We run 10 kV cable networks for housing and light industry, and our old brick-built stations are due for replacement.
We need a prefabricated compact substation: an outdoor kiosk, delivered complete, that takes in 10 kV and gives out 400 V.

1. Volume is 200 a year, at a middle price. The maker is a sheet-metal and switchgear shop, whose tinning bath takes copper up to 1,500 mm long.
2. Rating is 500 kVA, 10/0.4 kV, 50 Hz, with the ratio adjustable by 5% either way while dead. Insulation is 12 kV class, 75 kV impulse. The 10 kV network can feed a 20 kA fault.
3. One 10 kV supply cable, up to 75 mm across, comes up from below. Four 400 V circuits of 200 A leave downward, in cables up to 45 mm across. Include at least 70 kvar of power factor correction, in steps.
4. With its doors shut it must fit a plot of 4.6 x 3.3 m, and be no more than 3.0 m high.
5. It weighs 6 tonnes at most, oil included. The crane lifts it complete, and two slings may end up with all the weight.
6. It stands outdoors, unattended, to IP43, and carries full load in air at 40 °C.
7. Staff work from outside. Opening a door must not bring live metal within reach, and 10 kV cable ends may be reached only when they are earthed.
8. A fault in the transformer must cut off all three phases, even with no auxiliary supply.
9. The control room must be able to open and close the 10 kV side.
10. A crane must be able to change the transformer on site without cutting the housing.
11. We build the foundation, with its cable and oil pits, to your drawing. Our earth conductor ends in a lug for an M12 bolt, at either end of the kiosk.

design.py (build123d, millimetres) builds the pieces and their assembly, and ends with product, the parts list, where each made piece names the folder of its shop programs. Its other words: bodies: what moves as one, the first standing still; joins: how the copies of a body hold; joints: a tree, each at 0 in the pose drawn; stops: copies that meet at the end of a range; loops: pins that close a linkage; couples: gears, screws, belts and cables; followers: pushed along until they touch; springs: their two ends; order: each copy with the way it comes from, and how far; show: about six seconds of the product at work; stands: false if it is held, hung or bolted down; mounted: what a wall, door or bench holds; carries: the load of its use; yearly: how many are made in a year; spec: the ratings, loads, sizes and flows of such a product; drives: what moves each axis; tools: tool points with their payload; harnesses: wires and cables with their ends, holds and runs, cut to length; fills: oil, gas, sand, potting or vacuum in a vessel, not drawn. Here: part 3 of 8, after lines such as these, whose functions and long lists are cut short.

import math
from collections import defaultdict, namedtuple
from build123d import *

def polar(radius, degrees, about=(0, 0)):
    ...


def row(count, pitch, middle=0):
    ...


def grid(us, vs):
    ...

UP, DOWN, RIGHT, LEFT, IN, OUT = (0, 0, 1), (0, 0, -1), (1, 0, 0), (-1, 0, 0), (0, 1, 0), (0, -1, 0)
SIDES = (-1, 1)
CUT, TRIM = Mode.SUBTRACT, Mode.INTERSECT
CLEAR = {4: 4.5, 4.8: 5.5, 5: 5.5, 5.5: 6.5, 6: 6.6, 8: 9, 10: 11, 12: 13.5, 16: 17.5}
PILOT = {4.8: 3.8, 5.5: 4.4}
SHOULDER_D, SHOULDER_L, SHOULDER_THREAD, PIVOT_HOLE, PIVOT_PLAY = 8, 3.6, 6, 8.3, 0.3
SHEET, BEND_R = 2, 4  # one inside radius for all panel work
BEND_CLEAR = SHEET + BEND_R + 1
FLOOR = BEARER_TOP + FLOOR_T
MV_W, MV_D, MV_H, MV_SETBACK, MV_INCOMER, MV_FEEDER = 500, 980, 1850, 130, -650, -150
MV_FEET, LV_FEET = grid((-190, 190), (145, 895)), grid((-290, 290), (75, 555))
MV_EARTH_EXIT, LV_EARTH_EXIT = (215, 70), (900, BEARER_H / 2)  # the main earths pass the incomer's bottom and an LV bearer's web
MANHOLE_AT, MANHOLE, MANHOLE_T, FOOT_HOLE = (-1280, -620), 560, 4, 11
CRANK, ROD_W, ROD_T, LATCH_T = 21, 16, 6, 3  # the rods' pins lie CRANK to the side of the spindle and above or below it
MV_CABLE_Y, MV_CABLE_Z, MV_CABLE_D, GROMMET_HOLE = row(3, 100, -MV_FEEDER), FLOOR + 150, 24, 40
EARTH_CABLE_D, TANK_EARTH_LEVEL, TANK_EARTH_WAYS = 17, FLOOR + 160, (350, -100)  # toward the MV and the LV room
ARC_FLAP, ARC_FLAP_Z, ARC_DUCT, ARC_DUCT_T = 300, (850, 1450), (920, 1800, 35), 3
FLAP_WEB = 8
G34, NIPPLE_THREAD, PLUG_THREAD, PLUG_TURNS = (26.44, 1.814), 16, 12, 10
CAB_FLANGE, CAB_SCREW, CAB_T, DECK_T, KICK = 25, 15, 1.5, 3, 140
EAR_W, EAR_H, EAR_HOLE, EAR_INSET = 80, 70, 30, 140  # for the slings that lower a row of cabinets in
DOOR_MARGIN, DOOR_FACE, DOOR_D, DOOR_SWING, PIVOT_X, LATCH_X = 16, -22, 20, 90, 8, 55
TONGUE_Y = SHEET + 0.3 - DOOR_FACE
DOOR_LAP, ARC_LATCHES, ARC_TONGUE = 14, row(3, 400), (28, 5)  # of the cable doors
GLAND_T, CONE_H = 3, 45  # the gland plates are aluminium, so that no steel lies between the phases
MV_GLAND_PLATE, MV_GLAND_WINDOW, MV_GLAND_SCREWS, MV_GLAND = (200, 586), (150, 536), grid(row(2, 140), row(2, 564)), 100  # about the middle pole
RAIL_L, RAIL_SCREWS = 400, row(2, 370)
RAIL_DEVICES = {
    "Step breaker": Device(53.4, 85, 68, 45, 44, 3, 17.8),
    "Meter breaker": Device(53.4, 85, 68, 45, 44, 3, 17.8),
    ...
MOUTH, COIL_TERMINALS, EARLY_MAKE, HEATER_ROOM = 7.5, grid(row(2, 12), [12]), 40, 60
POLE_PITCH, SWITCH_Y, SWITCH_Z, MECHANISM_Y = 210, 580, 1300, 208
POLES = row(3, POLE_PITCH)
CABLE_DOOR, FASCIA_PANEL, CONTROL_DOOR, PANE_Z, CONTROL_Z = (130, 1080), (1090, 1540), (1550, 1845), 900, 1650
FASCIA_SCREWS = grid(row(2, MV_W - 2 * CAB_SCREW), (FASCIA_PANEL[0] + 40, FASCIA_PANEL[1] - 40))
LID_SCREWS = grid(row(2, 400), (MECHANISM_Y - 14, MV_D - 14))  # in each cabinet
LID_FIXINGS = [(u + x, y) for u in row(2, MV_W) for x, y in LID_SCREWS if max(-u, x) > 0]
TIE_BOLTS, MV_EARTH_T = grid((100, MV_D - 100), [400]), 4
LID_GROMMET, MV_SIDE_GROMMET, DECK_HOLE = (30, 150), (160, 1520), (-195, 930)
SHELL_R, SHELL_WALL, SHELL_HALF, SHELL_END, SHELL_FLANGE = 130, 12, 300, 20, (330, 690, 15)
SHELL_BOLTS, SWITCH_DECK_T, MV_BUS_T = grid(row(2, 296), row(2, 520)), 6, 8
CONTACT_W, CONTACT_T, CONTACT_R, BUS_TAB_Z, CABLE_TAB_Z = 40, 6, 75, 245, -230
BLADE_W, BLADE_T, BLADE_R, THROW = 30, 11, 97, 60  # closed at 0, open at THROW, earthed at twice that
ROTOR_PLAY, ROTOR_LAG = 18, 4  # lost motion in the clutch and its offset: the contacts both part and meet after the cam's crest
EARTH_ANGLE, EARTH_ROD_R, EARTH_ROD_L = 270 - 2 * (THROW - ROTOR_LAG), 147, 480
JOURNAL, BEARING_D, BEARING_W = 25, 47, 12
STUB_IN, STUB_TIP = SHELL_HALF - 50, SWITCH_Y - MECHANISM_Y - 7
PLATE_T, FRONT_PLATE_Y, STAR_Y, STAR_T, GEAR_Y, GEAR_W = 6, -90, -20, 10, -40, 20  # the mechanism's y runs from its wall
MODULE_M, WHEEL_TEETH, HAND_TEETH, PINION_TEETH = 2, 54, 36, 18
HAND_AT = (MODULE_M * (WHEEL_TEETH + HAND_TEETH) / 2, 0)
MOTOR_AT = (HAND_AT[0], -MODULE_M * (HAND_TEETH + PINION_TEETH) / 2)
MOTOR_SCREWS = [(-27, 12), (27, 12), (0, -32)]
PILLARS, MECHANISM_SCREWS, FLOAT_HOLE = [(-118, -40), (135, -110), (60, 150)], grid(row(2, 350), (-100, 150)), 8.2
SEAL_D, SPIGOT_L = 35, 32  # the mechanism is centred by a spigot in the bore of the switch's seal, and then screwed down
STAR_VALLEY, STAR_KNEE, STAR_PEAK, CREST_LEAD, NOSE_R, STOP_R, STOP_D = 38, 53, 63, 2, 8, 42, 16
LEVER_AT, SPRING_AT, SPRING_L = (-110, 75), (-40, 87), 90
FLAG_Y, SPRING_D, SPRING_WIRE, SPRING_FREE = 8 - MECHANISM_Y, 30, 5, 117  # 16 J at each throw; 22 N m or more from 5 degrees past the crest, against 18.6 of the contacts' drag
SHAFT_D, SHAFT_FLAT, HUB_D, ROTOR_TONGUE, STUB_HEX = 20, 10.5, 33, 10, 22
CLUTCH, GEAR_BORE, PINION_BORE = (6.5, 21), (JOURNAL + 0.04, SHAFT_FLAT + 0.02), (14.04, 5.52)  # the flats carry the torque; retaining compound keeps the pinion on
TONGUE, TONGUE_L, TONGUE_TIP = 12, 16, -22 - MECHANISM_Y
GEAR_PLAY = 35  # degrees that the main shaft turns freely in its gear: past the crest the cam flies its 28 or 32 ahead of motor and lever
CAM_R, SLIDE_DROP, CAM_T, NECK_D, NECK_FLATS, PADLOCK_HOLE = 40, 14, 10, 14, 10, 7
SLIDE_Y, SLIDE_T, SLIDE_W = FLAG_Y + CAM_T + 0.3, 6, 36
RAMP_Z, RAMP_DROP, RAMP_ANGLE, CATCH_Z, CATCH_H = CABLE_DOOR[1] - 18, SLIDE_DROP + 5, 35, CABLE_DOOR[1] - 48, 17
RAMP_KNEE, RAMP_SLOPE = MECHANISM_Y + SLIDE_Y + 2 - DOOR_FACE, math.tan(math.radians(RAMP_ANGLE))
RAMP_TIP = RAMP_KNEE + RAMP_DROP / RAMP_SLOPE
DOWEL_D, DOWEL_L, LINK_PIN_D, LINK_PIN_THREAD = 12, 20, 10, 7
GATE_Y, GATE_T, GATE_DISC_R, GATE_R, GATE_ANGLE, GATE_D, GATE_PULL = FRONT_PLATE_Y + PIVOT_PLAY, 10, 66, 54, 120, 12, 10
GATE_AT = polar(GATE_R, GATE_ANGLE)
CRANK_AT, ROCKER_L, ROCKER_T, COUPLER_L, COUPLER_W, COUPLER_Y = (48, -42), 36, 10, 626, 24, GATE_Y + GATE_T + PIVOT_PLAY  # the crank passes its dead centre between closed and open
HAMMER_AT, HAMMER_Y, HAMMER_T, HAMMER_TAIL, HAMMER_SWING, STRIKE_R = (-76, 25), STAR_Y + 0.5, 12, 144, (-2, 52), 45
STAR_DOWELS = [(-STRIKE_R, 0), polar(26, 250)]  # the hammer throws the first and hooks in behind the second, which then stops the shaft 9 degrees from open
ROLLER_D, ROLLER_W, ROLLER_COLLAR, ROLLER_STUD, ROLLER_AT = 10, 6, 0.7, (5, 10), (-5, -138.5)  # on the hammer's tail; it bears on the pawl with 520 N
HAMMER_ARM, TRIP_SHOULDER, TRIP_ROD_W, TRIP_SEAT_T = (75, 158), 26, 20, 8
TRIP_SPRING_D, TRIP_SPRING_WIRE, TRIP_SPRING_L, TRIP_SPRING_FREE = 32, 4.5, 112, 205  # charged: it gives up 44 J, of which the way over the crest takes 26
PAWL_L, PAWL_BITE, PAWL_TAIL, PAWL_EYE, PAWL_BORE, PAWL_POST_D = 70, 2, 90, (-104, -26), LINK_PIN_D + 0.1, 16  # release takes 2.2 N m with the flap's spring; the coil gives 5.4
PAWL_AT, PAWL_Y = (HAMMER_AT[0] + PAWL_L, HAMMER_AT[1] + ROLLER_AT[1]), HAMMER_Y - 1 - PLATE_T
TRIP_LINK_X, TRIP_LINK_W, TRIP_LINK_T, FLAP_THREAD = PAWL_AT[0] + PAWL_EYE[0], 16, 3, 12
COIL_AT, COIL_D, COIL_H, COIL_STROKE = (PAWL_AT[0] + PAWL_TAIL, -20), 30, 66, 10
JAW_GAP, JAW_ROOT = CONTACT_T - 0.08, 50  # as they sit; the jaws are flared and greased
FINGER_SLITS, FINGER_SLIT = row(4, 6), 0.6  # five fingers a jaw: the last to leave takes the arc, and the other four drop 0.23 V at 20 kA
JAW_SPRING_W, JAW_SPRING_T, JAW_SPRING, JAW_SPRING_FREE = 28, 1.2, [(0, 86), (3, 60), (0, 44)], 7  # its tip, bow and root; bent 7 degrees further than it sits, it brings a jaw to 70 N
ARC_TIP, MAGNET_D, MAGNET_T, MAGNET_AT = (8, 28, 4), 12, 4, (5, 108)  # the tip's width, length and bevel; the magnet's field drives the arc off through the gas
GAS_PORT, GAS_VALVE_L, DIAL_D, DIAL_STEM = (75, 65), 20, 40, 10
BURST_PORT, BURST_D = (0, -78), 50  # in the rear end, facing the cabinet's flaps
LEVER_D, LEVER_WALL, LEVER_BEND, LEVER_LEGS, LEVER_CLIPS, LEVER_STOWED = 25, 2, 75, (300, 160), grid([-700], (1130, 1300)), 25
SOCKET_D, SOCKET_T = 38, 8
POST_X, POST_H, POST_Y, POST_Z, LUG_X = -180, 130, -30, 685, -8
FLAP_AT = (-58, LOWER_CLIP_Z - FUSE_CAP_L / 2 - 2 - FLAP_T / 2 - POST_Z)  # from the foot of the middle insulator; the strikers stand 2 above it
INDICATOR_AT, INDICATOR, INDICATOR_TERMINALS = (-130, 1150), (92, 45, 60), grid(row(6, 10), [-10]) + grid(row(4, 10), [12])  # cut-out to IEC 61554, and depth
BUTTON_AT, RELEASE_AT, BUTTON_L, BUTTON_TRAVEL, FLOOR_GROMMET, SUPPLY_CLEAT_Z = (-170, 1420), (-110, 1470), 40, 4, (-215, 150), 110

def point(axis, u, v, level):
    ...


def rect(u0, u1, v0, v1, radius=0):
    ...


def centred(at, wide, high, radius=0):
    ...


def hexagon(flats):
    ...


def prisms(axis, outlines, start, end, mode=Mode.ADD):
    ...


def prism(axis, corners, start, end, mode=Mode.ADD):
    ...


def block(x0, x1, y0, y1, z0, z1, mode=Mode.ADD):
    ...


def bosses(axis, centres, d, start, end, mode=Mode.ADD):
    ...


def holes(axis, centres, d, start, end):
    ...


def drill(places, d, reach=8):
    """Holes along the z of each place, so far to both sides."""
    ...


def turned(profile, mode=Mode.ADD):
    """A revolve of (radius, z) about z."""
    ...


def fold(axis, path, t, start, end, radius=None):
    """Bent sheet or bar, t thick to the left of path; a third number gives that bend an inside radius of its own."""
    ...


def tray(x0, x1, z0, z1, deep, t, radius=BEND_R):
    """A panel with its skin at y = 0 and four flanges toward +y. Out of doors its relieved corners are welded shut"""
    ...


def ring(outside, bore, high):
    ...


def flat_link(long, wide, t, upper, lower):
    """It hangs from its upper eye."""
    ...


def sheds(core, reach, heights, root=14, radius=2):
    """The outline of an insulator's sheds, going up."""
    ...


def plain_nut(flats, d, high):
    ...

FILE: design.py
def make_drain_valve():
    with BuildPart() as piece:
        prism("Z", hexagon(36), 0, 62)
        bosses("Y", [(0, 31)], 26, 0, 28)
        holes("Z", [(0, 0)], 20, 0, 62)
        drill([Pos(0, 0, 0), Pos(0, 0, 62)], 26.44, 14)
        with Locations((0, 0, 31)):
            Sphere(14.1, mode=CUT)
        holes("Y", [(0, 31)], 8.2, 0, 28)
        block(-4, 14, 24, 28, 27, 45, CUT)  # quarter-turn stops
    return piece.part


def make_drain_lever():
    with BuildPart() as piece:
        Sphere(14)
        bosses("Y", [(0, 0)], 8, 0, 28)
        holes("X", [(0, 0)], 19, -15, 15)
        block(0, 80, 24.2, 28, -4, 4)
    return piece.part


def make_drain_plug():
    with BuildPart() as piece:
        prism("Z", hexagon(32), 0, 9)
        bosses("Z", [(0, 0)], G34[0], -PLUG_THREAD, 0)
    return piece.part


# What all cabinets share


def cabinet_side(deep, high, screws):
    fold("Z", [(CAB_FLANGE, deep / 2), (0, deep / 2), (0, -deep / 2), (CAB_FLANGE, -deep / 2)], SHEET, 0, high)
    holes("Y", grid([CAB_SCREW], {z for x, z in screws}), PILOT[4.8], -deep / 2, deep / 2)


def lifting_ears(deep, high):
    ys = row(2, deep - 2 * EAR_INSET)
    prisms("X", [centred((y, high), EAR_W, 2 * EAR_H, 25) for y in ys], 0, SHEET)
    holes("X", grid(ys, [high + EAR_HOLE]), EAR_HOLE, 0, SHEET)


def shelf(wide, y0, y1, t, way=-1, flange=CAB_FLANGE):
    """Spans between the sides, its outer face at z = 0, with a flange down (or up) on each."""
    x = way * (wide / 2 - SHEET)
    fold("Y", [(-x, way * flange), (-x, 0), (x, 0), (x, way * flange)], t, y0, y1)


def cabinet_bottom(wide, deep, feet):
    relief = SHEET + BEND_CLEAR
    shelf(wide, relief, deep - BEND_CLEAR, CAB_T, 1)
    fold("X", [(SHEET, KICK), (SHEET, 0), (CAB_FLANGE, 0)], CAB_T, relief - wide / 2, wide / 2 - relief)  # kick plate
    holes("Z", feet, FOOT_HOLE, 0, CAB_T)


def gland_window(y, window, screws):
    prism("Z", centred((0, y), *window, 10), 0, CAB_T, CUT)
    holes("Z", [(u, y + v) for u, v in screws], PILOT[4.8], 0, CAB_T)


def gland_plate(size, screws, *entries):
    with BuildPart() as piece:
        prism("Z", centred((0, 0), *size, 8), 0, GLAND_T)
        for centres, d in ((screws, CLEAR[4.8]), *entries):
            holes("Z", centres, d, 0, GLAND_T)
    return piece.part


def cone_grommet(hole):
    """It comes shut; on site its cone is cut to the cable."""
    r, root = hole / 2, GLAND_T + 6
    with BuildPart() as piece:
        turned([(0, CONE_H - 2), (8, CONE_H - 2), (r - 5, root - 1), (r - 5, -4), (r + 5, -4), (r + 5, 0), (r, 0), (r, GLAND_T), (r + 1.5, GLAND_T), (r + 1.5, GLAND_T + 1.5), (r - 2, root), (10, CONE_H), (0, CONE_H)])
    return piece.part


def flat_panel(wide, z0, z1):
    prism("Y", rect(3 - wide / 2, wide / 2 - 3, z0, z1, 2), 0, CAB_T)


def cabinet_door(wide, z0, z1, latches=(0,)):
    tray(DOOR_MARGIN - wide / 2, wide / 2 - DOOR_MARGIN, z0, z1, DOOR_D, CAB_T)
    holes("Y", [(wide / 2 - LATCH_X, (z0 + z1) / 2 + z) for z in latches], 22.4, 0, CAB_T)


def spring_clips(axis, at=0):
    """A pair that holds an instrument in a cut-out of 92."""
    prism(axis, [(s * u, z) for s in SIDES for u, z in ((45.9, 0), (45.9, -CAB_T), (46.6, -CAB_T), (45.5, -CAB_T - 3))[::s]], at - 6, at + 6)


def make_cabinet_hinge_pin():
    with BuildPart() as piece:
        turned([(0, -30), (6, -30), (6, 0), (3, 0), (3, 25), (0, 25)])
        block(-4, 0, -20, -DOOR_FACE, -30, -1)  # its nose stops the open door
        block(-4, CAB_FLANGE - PIVOT_X, DOOR_D, -DOOR_FACE, -30, 30)
    return piece.part


def make_cabinet_hinge_eye():
    with BuildPart() as piece:
        turned([(3.05, 0), (6, 0), (6, 30), (0, 30), (0, 26), (3.05, 26)])
        block(4, DOOR_MARGIN - PIVOT_X, 0, 16, 1, 50)
    return piece.part


def make_latch_barrel():
    with BuildPart() as piece:
        bosses("Y", [(0, 0)], 28, -4, 0)
        bosses("Y", [(0, 0)], 22, 0, 18)
        holes("Y", [(0, 0)], 12.1, -4, 18)
        block(-2, 12, -4, -2, -2, 12, CUT)  # quarter-turn stops
    return piece.part


def make_latch_knob():
    with BuildPart() as piece:
        bosses("Y", [(0, 0)], 12, -4.1, TONGUE_Y)
        bosses("Y", [(0, 0)], 16, 18.1, TONGUE_Y)
        bosses("Y", [(0, 0)], 26, -7, -4.1)
        prism("Y", centred((0, 0), 6, 40, 2), -18, -6)
        bosses("Y", [(0, 0)], 18, -20, -6)
        prism("Y", centred((0, 0), 2, 8), -20, -10, CUT)  # keyway
        block(0, 10, -4.1, -2.2, -2, 2)
        block(-4, 4, TONGUE_Y, TONGUE_Y + LATCH_T - 0.2, -4, 4)
        holes("Y", [(0, 0)], 6, TONGUE_Y - 10, TONGUE_Y + LATCH_T)
    return piece.part


def make_latch_nut():
    return plain_nut(27, 22, 5)


def latch_tongue(wide, thick):
    with BuildPart() as piece:
        prism("Y", rect(-wide / 2, 42, -wide / 2, wide / 2, 5), 0, thick)
        prism("Y", centred((0, 0), 8.2, 8.2), 0, thick, CUT)
    return piece.part


def make_latch_tongue():
    return latch_tongue(20, LATCH_T)


def make_cable_door_tongue():
    return latch_tongue(*ARC_TONGUE)


def make_din_rail():
    with BuildPart() as piece:  # EN 60715, 35 x 7.5
        fold("X", [(-17.5, 6.5), (-13.5, 6.5), (-13.5, 0), (13.5, 0), (13.5, 6.5), (17.5, 6.5)], 1, -RAIL_L / 2, RAIL_L / 2, 0.8)
        holes("Z", grid(RAIL_SCREWS, [0]), 5.3, 0, 1)
    return piece.part


def terminal_depth(name):
    return round(0.55 * RAIL_DEVICES[name].shoulder + 5.5)


def rail_device(name):
    wide, high, deep, nose, shoulder, ways, pitch = RAIL_DEVICES[name]
    mouth = min(MOUTH, pitch - 2)
    with BuildPart() as piece:
        prism("Z", centred((0, 0), wide, high), 0, shoulder + 5.5)
        prism("Z", centred((0, 0), wide, nose), 0, deep + 5.5)
        prism("X", [(s * y, z) for s in SIDES for y, z in ((19, 0), (16.5, 3.8), (16.5, 4.3), (17.6, 4.3), (17.6, 5.5))[::s]], -wide, wide, CUT)  # DIN foot
        for s in SIDES:
            prisms("Y", [centred((x, terminal_depth(name)), mouth, mouth) for x in row(ways, pitch)], s * (high / 2 - 12), s * high / 2, CUT)
        if name == "Contactor":
            prisms("Y", [centred(at, 4, 4) for at in COIL_TERMINALS], -high / 2, 8 - high / 2, CUT)
            prism("Z", centred((0, 0), 44, 48), deep, deep + EARLY_MAKE)  # early-make block, and its six resistors
            bosses("Y", grid(row(ways, 14), [deep + EARLY_MAKE - 12]), 10, -high / 2 + 10, high / 2 - 10)
    return piece.part


def make_meter_breaker():
    return rail_device("Meter breaker")


def make_auxiliary_fuses():
    return rail_device("Auxiliary fuses")


def make_fan_relay():
    return rail_device("Fan relay")


def make_step_breaker():
    return rail_device("Step breaker")


def make_control_breaker():
    return rail_device("Control breaker")


def make_contactor():
    return rail_device("Contactor")


def make_power_supply():
    return rail_device("Power supply")


def make_backup_battery():
    return rail_device("Backup battery")


def make_surge_protector():
    return rail_device("Surge protector")


def make_remote_terminal():
    return rail_device("Remote terminal")


def make_heater():
    return rail_device("Heater")


def make_terminal_strip():
    return rail_device("Terminal strip")


# MV cabinets


def make_mv_outer_side():
    with BuildPart() as piece:
        cabinet_side(MV_D, MV_H, FASCIA_SCREWS)
        lifting_ears(MV_D, MV_H)
    return piece.part


def mv_inner_side(s):
    with BuildPart() as piece:
        cabinet_side(MV_D, MV_H, FASCIA_SCREWS)
        prism("X", centred((s * (SWITCH_Y - MV_D / 2), SWITCH_Z + BUS_TAB_Z), 700, 300, 30), 0, SHEET, CUT)  # busbar window
        holes("X", [(y - MV_D / 2, z) for y, z in TIE_BOLTS], CLEAR[12], 0, SHEET)
        holes("X", [(s * (MV_SIDE_GROMMET[0] - MV_D / 2), MV_SIDE_GROMMET[1])], GROMMET_HOLE, 0, SHEET)
    return piece.part


def make_mv_incomer_side():
    return mv_inner_side(-1)


def make_mv_feeder_side():
    return mv_inner_side(1)


def make_mv_incomer_bottom():
    with BuildPart() as piece:
        cabinet_bottom(MV_W, MV_D, MV_FEET)
        holes("Z", [MV_EARTH_EXIT], GROMMET_HOLE, 0, CAB_T)
        gland_window(SWITCH_Y, MV_GLAND_WINDOW, MV_GLAND_SCREWS)
    return piece.part


def make_mv_gland_plate():
    """For three single cores, or for one three-core cable of up to 85 in the middle."""
    return gland_plate(MV_GLAND_PLATE, MV_GLAND_SCREWS, (grid([0], POLES), MV_GLAND))


def make_mv_cable_grommet():
    return cone_grommet(MV_GLAND)


def make_mv_feeder_bottom():
    with BuildPart() as piece:
        cabinet_bottom(MV_W, MV_D, MV_FEET)
    return piece.part


def mv_back():
    flat_panel(MV_W, 0, MV_H - BEND_CLEAR)
    fold("X", [(CAB_T, MV_H - 20), (CAB_T, MV_H), (-CAB_FLANGE, MV_H)], CAB_T, CAB_FLANGE + 1 - MV_W / 2, MV_W / 2 - CAB_FLANGE - 1)
    holes("Z", [(x, y - MV_D) for x, y in LID_SCREWS], PILOT[4.8], MV_H - CAB_T, MV_H)
    half = ARC_FLAP / 2
    for z in [low + k * half for low in ARC_FLAP_Z for k in (0, 1)]:  # flaps that an arc's pressure bends open
        prism("Y", [(s * x, z + v) for s in SIDES for x, v in ((half - 1, half - 11), (half - 1, 0), (half, 0), (half, half - 10))[::s]], 0, CAB_T, CUT)
        prisms("Y", [rect(s * FLAP_WEB / 2, s * (half - 1 - FLAP_WEB), z, z + CAB_T) for s in SIDES], 0, CAB_T, CUT)


def make_mv_incomer_back():
    with BuildPart() as piece:
        mv_back()
    return piece.part


def make_mv_feeder_back():
    with BuildPart() as piece:
        mv_back()
        prism("Y", centred((0, MV_CABLE_Z - FLOOR), 290, 90, 20), 0, CAB_T, CUT)  # one window round the three cables
        holes("Y", [(-TANK_EARTH_WAYS[0] - MV_FEEDER, TANK_EARTH_LEVEL - FLOOR)], GROMMET_HOLE, 0, CAB_T)
    return piece.part


def make_mv_lid():
    """One for both cabinets."""
    with BuildPart() as piece:
        prism("Z", rect(1 - MV_W, MV_W - 1, 0, MV_D, 2), 0, CAB_T)
        prisms("Z", [centred(at, 2 * SHEET + 2, EAR_W + 2) for at in grid(row(2, 2 * MV_W), (EAR_INSET, MV_D - EAR_INSET))], 0, CAB_T, CUT)  # round the lifting ears
        holes("Z", LID_FIXINGS, CLEAR[4.8], 0, CAB_T)
        holes("Z", grid(row(2, MV_W, LID_GROMMET[0]), LID_GROMMET[1:]), GROMMET_HOLE, 0, CAB_T)
    return piece.part

def make_switch_deck():
    with BuildPart() as piece:
        shelf(MV_W, MECHANISM_Y + SHEET - SWITCH_Y, MV_D - BEND_CLEAR - SWITCH_Y, SWITCH_DECK_T, flange=40)
        prism("Z", centred((0, 0), 2 * SHELL_R + 4, 2 * (SHELL_HALF + SHELL_END) + 4, 2), -SWITCH_DECK_T, 0, CUT)
        prism("Z", centred((0, 0), 84, SHELL_FLANGE[1] + 4, 2), -SWITCH_DECK_T, 0, CUT)
        block(-10, 10, MECHANISM_Y - SWITCH_Y, 0, -SWITCH_DECK_T, 0, CUT)  # under the mechanism's spigot
        holes("Z", SHELL_BOLTS, 6, -SWITCH_DECK_T, 0)
        holes("Z", [(DECK_HOLE[0], DECK_HOLE[1] - SWITCH_Y)], GROMMET_HOLE, -SWITCH_DECK_T, 0)
    return piece.part


def make_mv_earth_bar():
    (front, z), (rear, _) = TIE_BOLTS
    with BuildPart() as piece:
        fold("Z", [(0, front - 20), (0, front + 25), (-25, front + 50), (-25, rear - 50), (0, rear - 25), (0, rear + 20)], MV_EARTH_T, z - 20, z + 20)
        holes("X", TIE_BOLTS, CLEAR[12], -MV_EARTH_T, 0)
        holes("X", [(SWITCH_Y + y, z) for y in POLES], CLEAR[8], -30, 0)  # for the cables' screens
    return piece.part


def make_mechanism_wall():
    with BuildPart() as piece:
        fold("X", [(BEND_CLEAR - MECHANISM_Y, FASCIA_PANEL[0]), (SHEET, FASCIA_PANEL[0]), (SHEET, MV_H), (-26, MV_H)], SHEET, SHEET - MV_W / 2, MV_W / 2 - SHEET)
        fold("X", [(SHEET - MECHANISM_Y, CABLE_DOOR[1] - DOOR_LAP), (SHEET - MECHANISM_Y, FASCIA_PANEL[0]), (CAB_FLANGE - MECHANISM_Y, FASCIA_PANEL[0])], SHEET, CAB_FLANGE + 0.5 - MV_W / 2, MV_W / 2 - CAB_FLANGE - 0.5)  # the cable door shuts over this lip
        holes("Y", [(0, SWITCH_Z)], 40, 0, SHEET)
        holes("Y", [(GAS_PORT[0], SWITCH_Z + GAS_PORT[1])], 16, 0, SHEET)
        for at, d in (((FLOOR_GROMMET[0], FLOOR_GROMMET[1] - MECHANISM_Y), GROMMET_HOLE), (COIL_AT, CLEAR[8])):
            holes("Z", [at], d, FASCIA_PANEL[0], FASCIA_PANEL[0] + SHEET)
        slide, coupler = centred((0, SLIDE_Y + SLIDE_T / 2), SLIDE_W + 0.5, SLIDE_T + 0.5), centred((68, COUPLER_Y + PLATE_T / 2), 90, PLATE_T + 1)
        prisms("Z", [slide, coupler, centred((TRIP_LINK_X, PAWL_Y - 2), TRIP_LINK_W + 8, TRIP_LINK_T + 3)], FASCIA_PANEL[0], FASCIA_PANEL[0] + SHEET, CUT)
        holes("Y", [(x, SWITCH_Z + z) for x, z in MECHANISM_SCREWS], PILOT[5.5], 0, SHEET)
        holes("Y", grid(RAIL_SCREWS, [CONTROL_Z]), PILOT[4.8], 0, SHEET)
        holes("Z", [(x, y - MECHANISM_Y) for x, y in LID_SCREWS], PILOT[4.8], MV_H - SHEET, MV_H)
    return piece.part


def mechanism_cover():
    flat_panel(MV_W, *FASCIA_PANEL)
    holes("Y", [RELEASE_AT], 22.4, 0, CAB_T)  # 22 mm hole, IEC 60947-5-1
    for (x, z), d in (((0, 0), 56), (HAND_AT, SHAFT_D + 4), (GATE_AT, 28), (GAS_PORT, DIAL_D - 2)):
        holes("Y", [(x, SWITCH_Z + z)], d, 0, CAB_T)
    prism("Y", centred(INDICATOR_AT, *INDICATOR[:2]), 0, CAB_T, CUT)
    holes("Y", FASCIA_SCREWS, CLEAR[4.8], 0, CAB_T)


def make_mechanism_cover():
    with BuildPart() as piece:
        mechanism_cover()
    return piece.part


def make_feeder_cover():
    with BuildPart() as piece:
        mechanism_cover()
        holes("Y", [BUTTON_AT], 22.4, 0, CAB_T)  # 22 mm hole, IEC 60947-5-1
        holes("Y", [(HAMMER_AT[0], SWITCH_Z + HAMMER_AT[1])], SHAFT_D + 4, 0, CAB_T)
    return piece.part


def make_live_indicator():
    wide, high, deep = INDICATOR
    with BuildPart() as piece:
        prism("Z", centred((0, 0), wide + 4, high + 3), 0, 6)
        bosses("Z", grid(row(3, 28), [8]), 10, 6, 9)  # a lamp for each phase
        holes("Z", grid(row(3, 28), [-10]), 4, 0, 6)  # test sockets
        prism("Z", centred((0, 0), wide - 1, high - 0.2), -deep, 0)
        spring_clips("Y")
        prisms("Z", [centred(at, 4, 4) for at in INDICATOR_TERMINALS], -deep, 8 - deep, CUT)
    return piece.part


def make_trip_button_body():
    with BuildPart() as piece:
        bosses("Z", [(0, 0)], 29, 0, 8)
        bosses("Z", [(0, 0)], 22, -BUTTON_L, 0)
        holes("Z", [(0, 0)], 12.1, -10, 8)
        holes("Z", [(0, 0)], 16.1, -13 - BUTTON_TRAVEL, -10)
    return piece.part


def make_trip_button():
    with BuildPart() as piece:
        turned([(0, -13), (8, -13), (8, -10), (6, -10), (6, 14), (20, 14), (20, 21), (14, 26), (0, 26)])
    return piece.part


def make_release_button_body():
    return make_trip_button_body()


def make_release_button():
    with BuildPart() as piece:
        turned([(0, -13), (8, -13), (8, -10), (6, -10), (6, 14), (11, 14), (11, 18, 1), (0, 18)])
    return piece.part


def make_cable_door():
    with BuildPart() as piece:
        cabinet_door(MV_W, *CABLE_DOOR, ARC_LATCHES)
        prism("Y", centred((0, PANE_Z), 160, 100, 10), 0, CAB_T, CUT)
    return piece.part


def door_finger(underside):
    with BuildPart() as piece:
        prism("X", [(CAB_T, 0), *underside, (RAMP_TIP, -RAMP_DROP, 2), (RAMP_KNEE, 0, 2)], -2 - SLIDE_T, -2)
    return piece.part


def make_door_ramp():
    """As the door shuts, it lifts the slide out of the cam."""
    return door_finger([(CAB_T, -RAMP_DROP - 4), (RAMP_TIP, -RAMP_DROP - 4, 2)])


def make_door_catch():
    """It hooks behind the slide's jaw, and comes out only by driving the slide down."""
    heel = SLIDE_T * RAMP_SLOPE - CATCH_H - RAMP_DROP
    return door_finger([(CAB_T, -50), (12, -50, 3), (30, -CATCH_H, 5), (RAMP_KNEE + SLIDE_T, -CATCH_H, 2), (RAMP_TIP, heel, 3)])


def make_door_pane():
    with BuildPart() as piece:
        prism("Y", centred((0, 0), 190, 130, 10), 0, 6)
    return piece.part


def make_control_door():
    with BuildPart() as piece:
        cabinet_door(MV_W, *CONTROL_DOOR)
    return piece.part


# Load switch: it turns about y, with its middle pole at the origin


def tipped_outline(s, reach):
    """A fixed contact, notched for the arcing tip at the edge that the blade leaves."""
    half, (wide, long, _) = CONTACT_W / 2, ARC_TIP
    return [(s * x, s * z, r) for x, z, r in ((-half, CONTACT_R, 8), (half - wide, CONTACT_R, 0), (half - wide, CONTACT_R + long, 0), (half, CONTACT_R + long, 0), (half, reach, 8), (-half, reach, 8))]


def upper_contact_outline():
    return tipped_outline(1, BUS_TAB_Z + 20)


def lower_contact_outline():
    return tipped_outline(-1, 20 - CABLE_TAB_Z)


def earth_contact_outline():
    return [(*polar(v, EARTH_ANGLE + 90, polar(u, EARTH_ANGLE)), r) for u, v, r in rect(CONTACT_R, EARTH_ROD_R + 14, -15, 15, 8)]


def switch_shell(s, bushing, contacts, port, bore):
    """The upper half (s = 1) has its port at the front, the lower at the rear."""
    wide, long, thick = SHELL_FLANGE
    with BuildPart() as pole:
        turned(bushing)
    with BuildPart() as piece:
        bosses("Y", [(0, 0)], 2 * SHELL_R, -SHELL_HALF - SHELL_END, SHELL_HALF + SHELL_END)
        fillet(piece.edges().filter_by(GeomType.CIRCLE), 15)
        bosses("Y", [(0, 0)], 80, -long / 2, long / 2)
        prism("Z", centred((0, 0), wide, long), 0, -s * wide, CUT)
        prism("Z", centred((0, 0), wide, long, 20), 0, s * thick)
        with Locations(*[(0, y) for y in POLES]):
            add(pole.part)
        holes("Y", [(0, 0)], SHELL_R, -SHELL_HALF, SHELL_HALF)
        for y in POLES:  # a chamber for each pole, with barriers between
            holes("Y", [(0, 0)], 2 * (SHELL_R - SHELL_WALL), max(-SHELL_HALF, y - (POLE_PITCH - SHELL_WALL) / 2), min(SHELL_HALF, y + (POLE_PITCH - SHELL_WALL) / 2))
        holes("Y", [(0, 0)], BEARING_D, -SHELL_HALF - BEARING_W, SHELL_HALF + BEARING_W)
        holes("Y", [(0, 0)], SEAL_D, -long / 2, SHELL_HALF + BEARING_W + 3)
        holes("Z", SHELL_BOLTS, CLEAR[6], -thick, thick)
        holes("Y", [port], bore, -s * long / 2, -s * SHELL_HALF)
        for y in POLES:
            prisms("Y", contacts, y - CONTACT_T / 2, y + CONTACT_T / 2, CUT)
    return piece.part


def make_upper_shell():
    return switch_shell(1, [(0, 100), (32, 100), *sheds(32, 52, row(3, 25, 167)), (32, 215, 3), (0, 215)], [upper_contact_outline(), earth_contact_outline()], GAS_PORT, 12.2)


def make_lower_shell():
    return switch_shell(-1, [(0, -100), (48, -100), (44, -190, 8), (0, -190)], [lower_contact_outline()], BURST_PORT, BURST_D + 0.2)


def make_gas_valve():
    with BuildPart() as piece:
        prism("Z", hexagon(19), 0, GAS_VALVE_L)
        bosses("Z", [(0, 0)], 12, -SHELL_END, 0)
        holes("Z", [(0, 0)], 4, -SHELL_END, GAS_VALVE_L)
        holes("Z", [(0, 0)], DIAL_STEM, GAS_VALVE_L - 10, GAS_VALVE_L)
    return piece.part


def make_bursting_disc():
    r = BURST_D / 2
    with BuildPart() as piece:
        turned([(0, 0), (r - 4, 0), (r - 4, -SHELL_END), (r, -SHELL_END), (r, 0), (r + 7, 0), (r + 7, 6, 2), (r - 4, 6), (r - 4, 0.5), (0, 0.5)])
    return piece.part


def make_gas_gauge():
    """Its stem opens the valve and reaches through the mechanism to a window in the cover."""
    face = SWITCH_Y - SHELL_HALF - SHELL_END - GAS_VALVE_L - 2
    with BuildPart() as piece:
        bosses("Z", [(0, 0)], DIAL_STEM, -8, 0)
        bosses("Z", [(0, 0)], DIAL_STEM + 2, 0, face)
        bosses("Z", [(0, 0)], DIAL_D, face - 24, face)
        prism("Z", hexagon(14), face - 36, face - 24)
        holes("Z", [(0, 0)], DIAL_D - 4, face - 1, face)
    return piece.part


def contact(corners, hole, d):
    prism("Y", corners, -CONTACT_T / 2, CONTACT_T / 2)
    holes("Y", [hole], d, -CONTACT_T, CONTACT_T)


def make_upper_contact():
    with BuildPart() as piece:
        contact(upper_contact_outline(), (0, BUS_TAB_Z), CLEAR[12])
    return piece.part


def make_lower_contact():
    with BuildPart() as piece:
        contact(lower_contact_outline(), (0, CABLE_TAB_Z), CLEAR[12])
        with BuildSketch(Plane.XZ):  # the horn that the blade meets when it earths the cable
            SlotArc(Edge.make_circle(CONTACT_R + 16, start_angle=-85, end_angle=EARTH_ANGLE - 180), 30)
        extrude(amount=CONTACT_T / 2, both=True)
    return piece.part


def make_earth_contact():
    with BuildPart() as piece:
        contact(earth_contact_outline(), polar(EARTH_ROD_R, EARTH_ANGLE), 12.1)
    return piece.part


def make_earth_rod():
    with BuildPart() as piece:
        bosses("Y", [(0, 0)], 12, -EARTH_ROD_L / 2, EARTH_ROD_L / 2)
    return piece.part


def make_arcing_tip():
    (wide, long, bevel), edge, half = ARC_TIP, CONTACT_W / 2, CONTACT_T / 2
    with BuildPart() as piece:
        prism("Z", [(x, s * y, r) for s in SIDES for x, y, r in ((edge, half - 1, 1), (edge - bevel, half, 0), (edge - wide, half, 0))[::s]], CONTACT_R, CONTACT_R + long)
    return piece.part


def make_arc_magnet():
    with BuildPart() as piece:
        bosses("Y", [MAGNET_AT], MAGNET_D, CONTACT_T / 2, CONTACT_T / 2 + MAGNET_T)
    return piece.part


def make_switch_blade(plain=False):
    with BuildPart() as piece:
        prism("Y", centred((0, 0), BLADE_W, 2 * BLADE_R, 10), -BLADE_T / 2, BLADE_T / 2)
        for s in SIDES:
            prism("Z", centred((0, 0), BLADE_W, JAW_GAP), s * JAW_ROOT, s * BLADE_R, CUT)
            if not plain:
                prisms("Z", [centred((x, 0), FINGER_SLIT, BLADE_T) for x in FINGER_SLITS], s * JAW_ROOT, s * BLADE_R, CUT)
    return piece.part


def make_jaw_spring():
    """It lies on the blade inside the rotor, and its two ends press on the fingers."""
    with BuildPart() as piece:
        fold("X", [(BLADE_T / 2 + y, s * z) for s in (1, -1) for y, z in JAW_SPRING[::s]], JAW_SPRING_T, -JAW_SPRING_W / 2, JAW_SPRING_W / 2, 5)
    return piece.part


def make_switch_rotor():
    half = SHELL_HALF - 1
    with BuildPart() as piece:
        bosses("Y", [(0, 0)], 50, -half, half)
        for y in POLES:
            bosses("Y", [(0, 0)], 80, y - 22, y + 22)
        for y in (-130, -80, 80, 130):
            bosses("Y", [(0, 0)], 90, y - 4, y + 4)
        for section in ((BLADE_W, BLADE_T), (JAW_SPRING_W, BLADE_T + 2 * JAW_SPRING_T)):
            prisms("Z", [centred((0, y), *section) for y in POLES], -BLADE_R, BLADE_R, CUT)
        for s in SIDES:
            prism("Y", hexagon(STUB_HEX), s * STUB_IN, s * half, CUT)
    return piece.part


def tongue(wide, start, end, level=False):
    """Two flats on a shaft along y."""
    prisms("Y", [rect(-JOURNAL, JOURNAL, s * wide / 2, s * JOURNAL) if level else rect(s * wide / 2, s * JOURNAL, -JOURNAL, JOURNAL) for s in SIDES], start, end, CUT)


def rotor_stub(s, tip):
    prism("Y", hexagon(STUB_HEX), s * STUB_IN, s * (SHELL_HALF - 1))
    bosses("Y", [(0, 0)], 30, s * (SHELL_HALF - 1), s * SHELL_HALF)
    bosses("Y", [(0, 0)], JOURNAL, s * SHELL_HALF, s * tip)


def make_front_stub():
    with BuildPart() as piece:
        rotor_stub(-1, STUB_TIP)
        chamfer(piece.edges().group_by(Axis.Y)[0], 1.5)
        tongue(ROTOR_TONGUE, -STUB_TIP, TONGUE_L - STUB_TIP)
    return piece.part


def make_rear_stub():
    with BuildPart() as piece:
        rotor_stub(1, SHELL_HALF + BEARING_W + 1)
        chamfer(piece.edges().group_by(Axis.Y)[-1], 1)
    return piece.part


def make_bearing_inner_ring():
    return ring(32, JOURNAL, BEARING_W)


def make_bearing_outer_ring():
    return ring(BEARING_D, 32.1, BEARING_W)


def make_shaft_seal():
    return ring(SEAL_D, JOURNAL, 7)


def make_mv_busbar():
    with BuildPart() as piece:
        prism("Y", centred((0, 0), MV_W + 40, CONTACT_W, 8), -MV_BUS_T, 0)
        holes("Y", grid(row(2, MV_W), [0]), CLEAR[12], -MV_BUS_T, 0)
    return piece.part


# Switch mechanism: its origin lies on the switch's axis, on the front of the mechanism wall


def make_mechanism_back_plate():
    with BuildPart() as piece:
        prism("Y", rect(-190, 190, -130, 205, 10), -PLATE_T, 0)
        prism("Y", centred((COIL_AT[0], -130), COIL_D, 20, 3), -PLATE_T, 0, CUT)  # it goes in over the trip coil
        for centres, d in (([(0, 0)], 28), ([HAND_AT], 23), ([GAS_PORT], 16), ([HAMMER_AT], SHAFT_D + 0.25), (MECHANISM_SCREWS, FLOAT_HOLE)):
            holes("Y", centres, d, -PLATE_T, 0)
    return piece.part


def make_mechanism_front_plate():
    with BuildPart() as piece:
        prism("Y", rect(-150, 155, -130, 170, 10), -PLATE_T, 0)
        for centres, d in (([(0, 0), HAND_AT], 23), ([MOTOR_AT, GAS_PORT], 16), ([HAMMER_AT], SHAFT_D + 0.25), ([GATE_AT], 20), (PILLARS, CLEAR[8]), ([(MOTOR_AT[0] + x, MOTOR_AT[1] + z) for x, z in MOTOR_SCREWS], CLEAR[6])):
            holes("Y", centres, d, -PLATE_T, 0)
    return piece.part


def make_pillar():
    with BuildPart() as piece:
        bosses("Y", [(0, 0)], 20, FRONT_PLATE_Y, -PLATE_T)
        holes("Y", [(0, 0)], 8, FRONT_PLATE_Y, FRONT_PLATE_Y + 18)
    return piece.part


def make_large_bush():
    bore, spigot = JOURNAL / 2 + 0.03, SEAL_D / 2 - 0.04
    with BuildPart() as piece:
        turned([(bore, 0), (bore, PLATE_T), (14.02, PLATE_T), (14.02, 0), (spigot, 0), (spigot, 1 - SPIGOT_L), (spigot - 1, -SPIGOT_L), (15.5, -SPIGOT_L), (15.5, 0)])
    return piece.part


def make_small_bush():
    return ring(23, 20.06, PLATE_T)


def gear_shaft(rear, flat_from, tip):
    """A seat with a flat, and a journal that runs on toward the cover."""
    bosses("Y", [(0, 0)], JOURNAL, FRONT_PLATE_Y + PIVOT_PLAY, rear)
    block(SHAFT_FLAT, JOURNAL, FRONT_PLATE_Y, flat_from, -JOURNAL, JOURNAL, CUT)
    bosses("Y", [(0, 0)], SHAFT_D, tip, FRONT_PLATE_Y + PIVOT_PLAY)


def dogs(wide, play, offset=0):
    """Two wedges between which a tongue along the second coordinate turns through so many degrees."""
    apex = polar(wide / 2 / math.cos(math.radians(play / 2)), offset)
    flanks = [polar(SHAFT_D, offset + s * (90 - play / 2), apex) for s in SIDES]
    return [[(s * u, s * v) for u, v in (flanks[0], apex, flanks[1])] for s in SIDES]


def make_main_shaft():
    shoulder = SLIDE_Y + SLIDE_T + PIVOT_PLAY
    with BuildPart() as piece:
        gear_shaft(PIVOT_PLAY, STAR_Y, shoulder)
        bosses("Y", [(0, 0)], NECK_D, FLAG_Y + 0.2, shoulder)
        tongue(NECK_FLATS, FLAG_Y, FLAG_Y + CAM_T)
        bosses("Y", [(0, 0)], 30, PIVOT_PLAY, CLUTCH[1])
        prism("Y", sum(dogs(ROTOR_TONGUE + 0.1, ROTOR_PLAY, ROTOR_LAG), []), *CLUTCH, CUT)
        holes("Y", [(0, 0)], 6, FLAG_Y, FLAG_Y + 14)
    return piece.part


def make_hand_shaft():
    with BuildPart() as piece:
        gear_shaft(-PLATE_T - PIVOT_PLAY, GEAR_Y, TONGUE_TIP)
        bosses("Y", [(0, 0)], SHAFT_D, -PLATE_T - PIVOT_PLAY, -0.5)
        tongue(TONGUE, TONGUE_TIP, TONGUE_TIP + TONGUE_L)
        holes("X", [(TONGUE_TIP + TONGUE_L / 2, 0)], PADLOCK_HOLE, -TONGUE, TONGUE)  # a padlock here keeps the lever off
    return piece.part


def flatted_bore(d, flat, start, end, play=0):
    """With play, the flat is a ridge of two flanks, between which the shaft turns so many degrees."""
    ridge = polar(flat / math.cos(math.radians(play / 2)), -play / 2)
    with BuildPart() as bore:
        bosses("Y", [(0, 0)], d, start, end)
        prism("Y", [polar(d, 90 - play, ridge), ridge, polar(d, -90, ridge)] if play else rect(flat, d, -d, d), start, end, CUT)
    add(bore.part, mode=CUT)


def spur_gear(teeth, first):
    """Involute teeth of 20 degrees with 0.1 of backlash each; one points along the angle first."""
    pitch = MODULE_M * teeth / 2
    base, root, tip = pitch * math.cos(math.radians(20)), pitch - 1.25 * MODULE_M, pitch + MODULE_M
    radii, edges = (max(base, root), pitch, tip), []

    def involute(r):
        return math.tan(math.acos(base / r)) - math.acos(base / r)

    def spot(k, s, r):
        half = (math.pi * MODULE_M / 4 - 0.05) / pitch + involute(pitch) - involute(max(r, base))
        return point("Y", *polar(r, first + 360 * k / teeth + s * math.degrees(half)), GEAR_Y)

    for k in range(teeth):
        edges += [Edge.make_three_point_arc(*[spot(k, s, r) for r in radii]) for s in SIDES]
        edges += [Edge.make_line(spot(k, s, root), spot(k, s, base)) for s in SIDES if root < base]
        edges += [Edge.make_line(spot(k, -1, tip), spot(k, 1, tip)), Edge.make_line(spot(k, 1, root), spot(k + 1, -1, root))]
    extrude(Face(Wire.combine(edges)[0]), amount=GEAR_W, dir=OUT)


def make_main_gear():
    with BuildPart() as piece:
        spur_gear(WHEEL_TEETH, 0)
        bosses("Y", [(0, 0)], HUB_D, GATE_Y + GATE_T, STAR_Y - STAR_T)
        flatted_bore(*GEAR_BORE, FRONT_PLATE_Y, 0, GEAR_PLAY)
    return piece.part


def make_hand_gear():
    with BuildPart() as piece:
        spur_gear(HAND_TEETH, 180 / HAND_TEETH)
        bosses("Y", [(0, 0)], HUB_D, FRONT_PLATE_Y + PIVOT_PLAY, GEAR_Y)
        flatted_bore(*GEAR_BORE, FRONT_PLATE_Y, 0)
    return piece.part


def make_motor_pinion():
    with BuildPart() as piece:
        spur_gear(PINION_TEETH, 90)
        flatted_bore(*PINION_BORE, FRONT_PLATE_Y, 0)
    return piece.part


def make_switch_motor():
    with BuildPart() as piece:
        prism("Y", rect(-35, 35, -45, 28, 10), -55, 0)
        bosses("X", [(-30, -25)], 56, -150, -30)
        holes("Y", [(0, 0)], 14.1, -30, 0)
        holes("Y", MOTOR_SCREWS, 6, -14, 0)
    return piece.part


def make_switch_motor_shaft():
    tip = GEAR_Y - FRONT_PLATE_Y + PLATE_T
    with BuildPart() as piece:
        bosses("Y", [(0, 0)], 14, -30, tip)
        block(5.5, 8, tip - GEAR_W, tip, -8, 8, CUT)
    return piece.part


def stop_slot(turn, radius, start, end, at=-90, d=STOP_D, spare=0):
    """A curved slot in which a fixed pin at that angle allows so many degrees."""
    lead = math.degrees(0.2 / radius) - spare
    with BuildSketch(Plane.XZ.offset(-start)) as slot:
        SlotArc(Edge.make_three_point_arc(*[polar(radius, at + angle) for angle in (lead, turn / 2, turn - lead)]), d + 0.4)
    extrude(slot.sketch, amount=end - start, dir=IN, mode=CUT)


def make_star_cam():
    """Its flanks are arched, so that the spring's torque holds from the crest to the valley."""
    notch = ((STAR_PEAK, -THROW / 2 - CREST_LEAD, 3), (STAR_KNEE, -THROW / 4, 30), (STAR_VALLEY, 0, NOSE_R - 0.5), (STAR_KNEE, THROW / 4, 30))
    track = [(*polar(r, valley + angle), corner) for valley in row(3, THROW, 90 + THROW) for r, angle, corner in notch]
    with BuildPart() as piece:
        prism("Y", track + [(*polar(STAR_PEAK, angle), 6) for angle in row(6, THROW / 2, 315)], -STAR_T, 0)
        flatted_bore(*GEAR_BORE, -STAR_T, 0)
        stop_slot(2 * THROW, STOP_R, -STAR_T, 0)
        holes("Y", STAR_DOWELS, DOWEL_D, -STAR_T, 0)
    return piece.part


def make_gate_disc(plain=False):
    """The gate bolt runs in the slot between closed and open, and drops into the hole at earthed."""
    with BuildPart() as piece:
        bosses("Y", [(0, 0)], 2 * GATE_DISC_R, 0, GATE_T)
        stop_slot(THROW, GATE_R, 0, GATE_T, GATE_ANGLE, GATE_D, 1)
        holes("Y", [polar(GATE_R, GATE_ANGLE + 2 * THROW)], GATE_D + 1, 0, GATE_T)
        holes("Y", [polar(*CRANK_AT)], DOWEL_D, 0, GATE_T)
        holes("Y", [(0, 0)], 2 * SHAFT_FLAT, 0, GATE_T)
        if not plain:
            flatted_bore(*GEAR_BORE, 0, GATE_T)
    return piece.part


def make_gate_lock():
    with BuildPart() as piece:
        turned([(0, -PLATE_T), (10, -PLATE_T), (10, 8), (20, 8), (20, 70, 3), (0, 70)])
        prism("Z", hexagon(30), 0, 8)
        holes("Z", [(0, 0)], GATE_D + 0.1, -PLATE_T, 70)
        holes("Z", [(0, 0)], 16.1, 20, 24 + GATE_PULL)
    return piece.part


def make_gate_bolt():
    r, tip, knob = GATE_D / 2, 1 - PLATE_T - GATE_PULL, MECHANISM_Y + FRONT_PLATE_Y - 2 * GATE_PULL
    with BuildPart() as piece:
        turned([(0, tip), (r - 1, tip), (r, tip + 1), (r, knob), (12, knob), (12, knob + 20), (8, knob + 24), (8, knob + 32), (12, knob + 36), (12, knob + 42, 2), (0, knob + 42)])
        bosses("Z", [(0, 0)], 16, 20, 24)
        prism("Z", centred((0, 0), 2, 8), knob + 32, knob + 42, CUT)  # keyway
    return piece.part


def make_trip_shaft():
    with BuildPart() as piece:
        bosses("Y", [(0, 0)], SHAFT_D, TONGUE_TIP, -0.5)
        bosses("Y", [(0, 0)], JOURNAL, FRONT_PLATE_Y + PIVOT_PLAY, -PLATE_T - PIVOT_PLAY)
        tongue(TONGUE, TONGUE_TIP, TONGUE_TIP + TONGUE_L)
    return piece.part


def make_trip_hammer():
    """The roller on its tail rests on the pawl, its nose lies under the star cam's first dowel, and the spring stands on its arm. Fired, its hook stands in the way of the second dowel."""
    aim, (reach, angle), under = math.degrees(math.atan2(-HAMMER_AT[1], -STRIKE_R - HAMMER_AT[0])), HAMMER_ARM, DOWEL_D / 2 + 1
    tail = [(-34, -92, 20), (-34, -125, 10), (-14, -HAMMER_TAIL, 8), (2, -HAMMER_TAIL, 5), (2, -130, 5), (-14, -112, 8), (-14, -90, 5)]
    hook = [(9, -82, 3), (13, -70.5, 2), (10, -66.2, 1), (-6.5, -68.5, 2), (-2, -56, 10), (10, -45, 10), (26, -41, 2)]
    nose = [(*polar(under, aim - 90, polar(u, aim)), 3) for u in (46, 22)]
    arm = [(*polar(12, angle + 90 * s, polar(reach + 12, angle)), 10) for s in SIDES]
    with BuildPart() as piece:
        prism("Y", [*tail, *hook, *nose, (20, -8, 8), (20, 20, 16), *arm, (-20, -12, 10)], 0, HAMMER_T)
        for at, d in (((0, 0), JOURNAL + 0.1), (polar(*HAMMER_ARM), 8), (ROLLER_AT, ROLLER_STUD[0])):
            holes("Y", [at], d, 0, HAMMER_T)
    return piece.part


def make_latch_roller():
    (d, long), r, top = ROLLER_STUD, ROLLER_D / 2, ROLLER_COLLAR + ROLLER_W
    with BuildPart() as piece:
        turned([(0, -long), (d / 2, -long), (d / 2, 0), (r - 1, 0), (r - 1, ROLLER_COLLAR), (r, ROLLER_COLLAR), (r, top), (0, top)])
        prism("Z", hexagon(3), top - 3, top, CUT)
    return piece.part


def make_pawl_post():
    face = PAWL_Y + PLATE_T + PIVOT_PLAY
    with BuildPart() as piece:
        bosses("Y", [(0, 0)], PAWL_POST_D, face, -PLATE_T)
        holes("Y", [(0, 0)], 8, face, -PLATE_T)
    return piece.part


def make_trip_rod():
    half, tip = TRIP_ROD_W / 2, TRIP_SHOULDER + TRIP_SPRING_L + TRIP_SEAT_T + 72
    flank = [(11, -11, 10), (TRIP_SPRING_D / 2, TRIP_SHOULDER, 1), (half, TRIP_SHOULDER, 0), (half, tip, 6)]
    with BuildPart() as piece:
        prism("Y", flank + [(-x, z, r) for x, z, r in flank[::-1]], -PLATE_T / 2, PLATE_T / 2)
        holes("Y", [(0, 0)], LINK_PIN_D + 0.2, -PLATE_T, PLATE_T)
    return piece.part


def make_trip_spring():
    return ring(TRIP_SPRING_D, TRIP_SPRING_D - 2 * TRIP_SPRING_WIRE, TRIP_SPRING_L)


def make_trip_seat():
    back = PIVOT_PLAY - HAMMER_Y - PLATE_T / 2
    with BuildPart() as piece:
        prism("Z", [(-22, back), (-22, -18, 8), (22, -18, 8), (22, back)], 0, TRIP_SEAT_T)
        prism("Z", centred((0, 0), TRIP_ROD_W + 0.6, PLATE_T + 0.6), 0, TRIP_SEAT_T, CUT)
    return piece.part


def make_trip_pawl(stock=0):
    """A prop: the roller's thrust goes from its ground face through its pivot."""
    (x, z), face = PAWL_EYE, -PAWL_L - stock
    with BuildPart() as piece:
        prism("Y", [(face, PAWL_BITE), (face, -9), (x + 20, -9, 8), (x - 9, z + 9, 8), (x - 9, z - 12, 8), (0, -13, 10), (25, -8, 10), (PAWL_TAIL + 4, -8, 4), (PAWL_TAIL + 4, 4, 4), (-4, 10, 8), (-12, PAWL_BITE, 4), (-45, -2, 30)], 0, PLATE_T)
        holes("Y", [(0, 0)], PAWL_BORE, 0, PLATE_T)
        holes("Y", [PAWL_EYE], 6, 0, PLATE_T)
    return piece.part


def make_trip_link():
    return flat_link(SWITCH_Z + PAWL_AT[1] + PAWL_EYE[1] - POST_Z - FLAP_AT[1], TRIP_LINK_W, TRIP_LINK_T, PIVOT_HOLE, PIVOT_HOLE)


def make_trip_coil():
    with BuildPart() as piece:
        turned([(0, -14), (4, -14), (4, 0), (COIL_D / 2, 0), (COIL_D / 2, COIL_H), (0, COIL_H)])
        holes("Z", [(0, 0)], 8.1, 30, COIL_H)
        holes("Z", [(0, 0)], 12.1, 20, 45 + COIL_STROKE)
    return piece.part


def make_coil_plunger():
    top = SWITCH_Z + PAWL_AT[1] - 8 - FASCIA_PANEL[0] - SHEET
    with BuildPart() as piece:
        turned([(0, 20), (6, 20), (6, 45), (4, 45), (4, top - 4), (13, top - 4), (13, top), (0, top)])
    return piece.part


def make_stop_pin():
    with BuildPart() as piece:
        bosses("Y", [(0, 0)], STOP_D, -23, 0)
    return piece.part


def make_index_lever():
    knee = polar(STAR_KNEE, 90 - THROW / 4)
    nose = STAR_VALLEY + NOSE_R / math.cos(math.atan2(knee[1] - STAR_VALLEY, knee[0])) - NOSE_R - LEVER_AT[1]
    x, spring, half = -LEVER_AT[0], SPRING_AT[0] - LEVER_AT[0], SPRING_AT[1] - LEVER_AT[1]
    with BuildPart() as piece:
        peg = [(spring + 6, half, 7.5), (spring + 2.5, half + 6), (spring - 2.5, half + 6), (spring - 6, half, 7.5)]  # holds the spring
        prism("Y", [(-half, -half, 10), (x - NOSE_R, -half + 4, 8), (x - NOSE_R, nose, NOSE_R), (x + NOSE_R, nose, NOSE_R), (x + NOSE_R, half, 10), *peg, (-half, half, 10)], -STAR_T, 0)
        holes("Y", [(0, 0)], 12, -STAR_T, 0)
    return piece.part


def make_lever_post():
    tip = STAR_Y - STAR_T - PIVOT_PLAY
    with BuildPart() as piece:
        bosses("Y", [(0, 0)], 22, STAR_Y + 0.1, -PLATE_T)
        bosses("Y", [(0, 0)], 11.92, tip, -PLATE_T)
        holes("Y", [(0, 0)], 6, tip, tip + 14)
    return piece.part


def make_index_spring():
    return ring(SPRING_D, SPRING_D - 2 * SPRING_WIRE, SPRING_L)


def make_spring_seat():
    with BuildPart() as piece:
        block(-16, 16, -16, STAR_T / 2 - STAR_Y - PLATE_T, 0, 10)
        bosses("Z", [(0, 0)], SPRING_D - 2 * SPRING_WIRE - 1, -6, 0)
    return piece.part


def make_interlock_cam():
    """Its one notch lies under the slide's dowel when the switch is earthed. It is seen through the cover's window."""
    angle, half = 90 + 2 * THROW, DOWEL_D / 2 + 0.5
    with BuildPart() as piece:
        bosses("Y", [(0, 0)], 2 * CAM_R, 0, CAM_T)
        prism("Y", [(*polar(v, angle + 90, polar(u, angle)), r) for u, v, r in rect(CAM_R - SLIDE_DROP, 2 * CAM_R, -half, half, half)], 0, CAM_T, CUT)
        prism("Y", centred((0, 0), NECK_FLATS + 0.2, NECK_D + 0.2), 0, CAM_T, CUT)
        prisms("Y", [centred((0, s * 23), 8, 16, 4) for s in SIDES], 0, CAM_T, CUT)  # in line with the blades
    return piece.part

def make_interlock_slide():
    """Its head is narrowed beside the gate bolt's knob; its foot is a jaw for the door's ramp and catch."""
    head, jaw, half = CAM_R + DOWEL_D / 2 + 1, CATCH_Z - SWITCH_Z, NECK_D / 2 + 0.2
    flank = [(SLIDE_W / 2, jaw - CATCH_H - 11, 4), (SLIDE_W / 2, -90, 5), (NECK_D, -70, 5), (NECK_D, head + 14, 5)]
    with BuildPart() as piece:
        prism("Y", flank + [(-x, z, r) for x, z, r in flank[::-1]], 0, SLIDE_T)
        prisms("Y", [rect(-half, half, -half, SLIDE_DROP + half, half), rect(-SLIDE_W, 8, jaw - CATCH_H - 1, RAMP_Z - SWITCH_Z)], 0, SLIDE_T, CUT)
        holes("Y", [(0, head)], DOWEL_D, 0, SLIDE_T)
    return piece.part


def make_operating_lever():
    with BuildPart() as piece:
        with BuildLine() as path:
            FilletPolyline((0, LEVER_LEGS[0]), (0, 0), (LEVER_LEGS[1], 0), radius=LEVER_BEND)
        with BuildSketch(Plane.XZ.offset(-LEVER_LEGS[0])):
            Circle(LEVER_D / 2)
            Circle(LEVER_D / 2 - LEVER_WALL, mode=CUT)
        sweep(path=path.wire())
    return piece.part


def make_lever_socket():
    with BuildPart() as opening:
        bosses("X", [(0, 0)], SHAFT_D + 0.4, 0, SOCKET_T)
        prism("X", centred((0, 0), TONGUE + 0.4, SOCKET_D), 0, SOCKET_T, TRIM)
    with BuildPart() as piece:
        bosses("X", [(0, 0)], SOCKET_D, 0, SOCKET_T)
        add(opening.part, mode=CUT)
    return piece.part
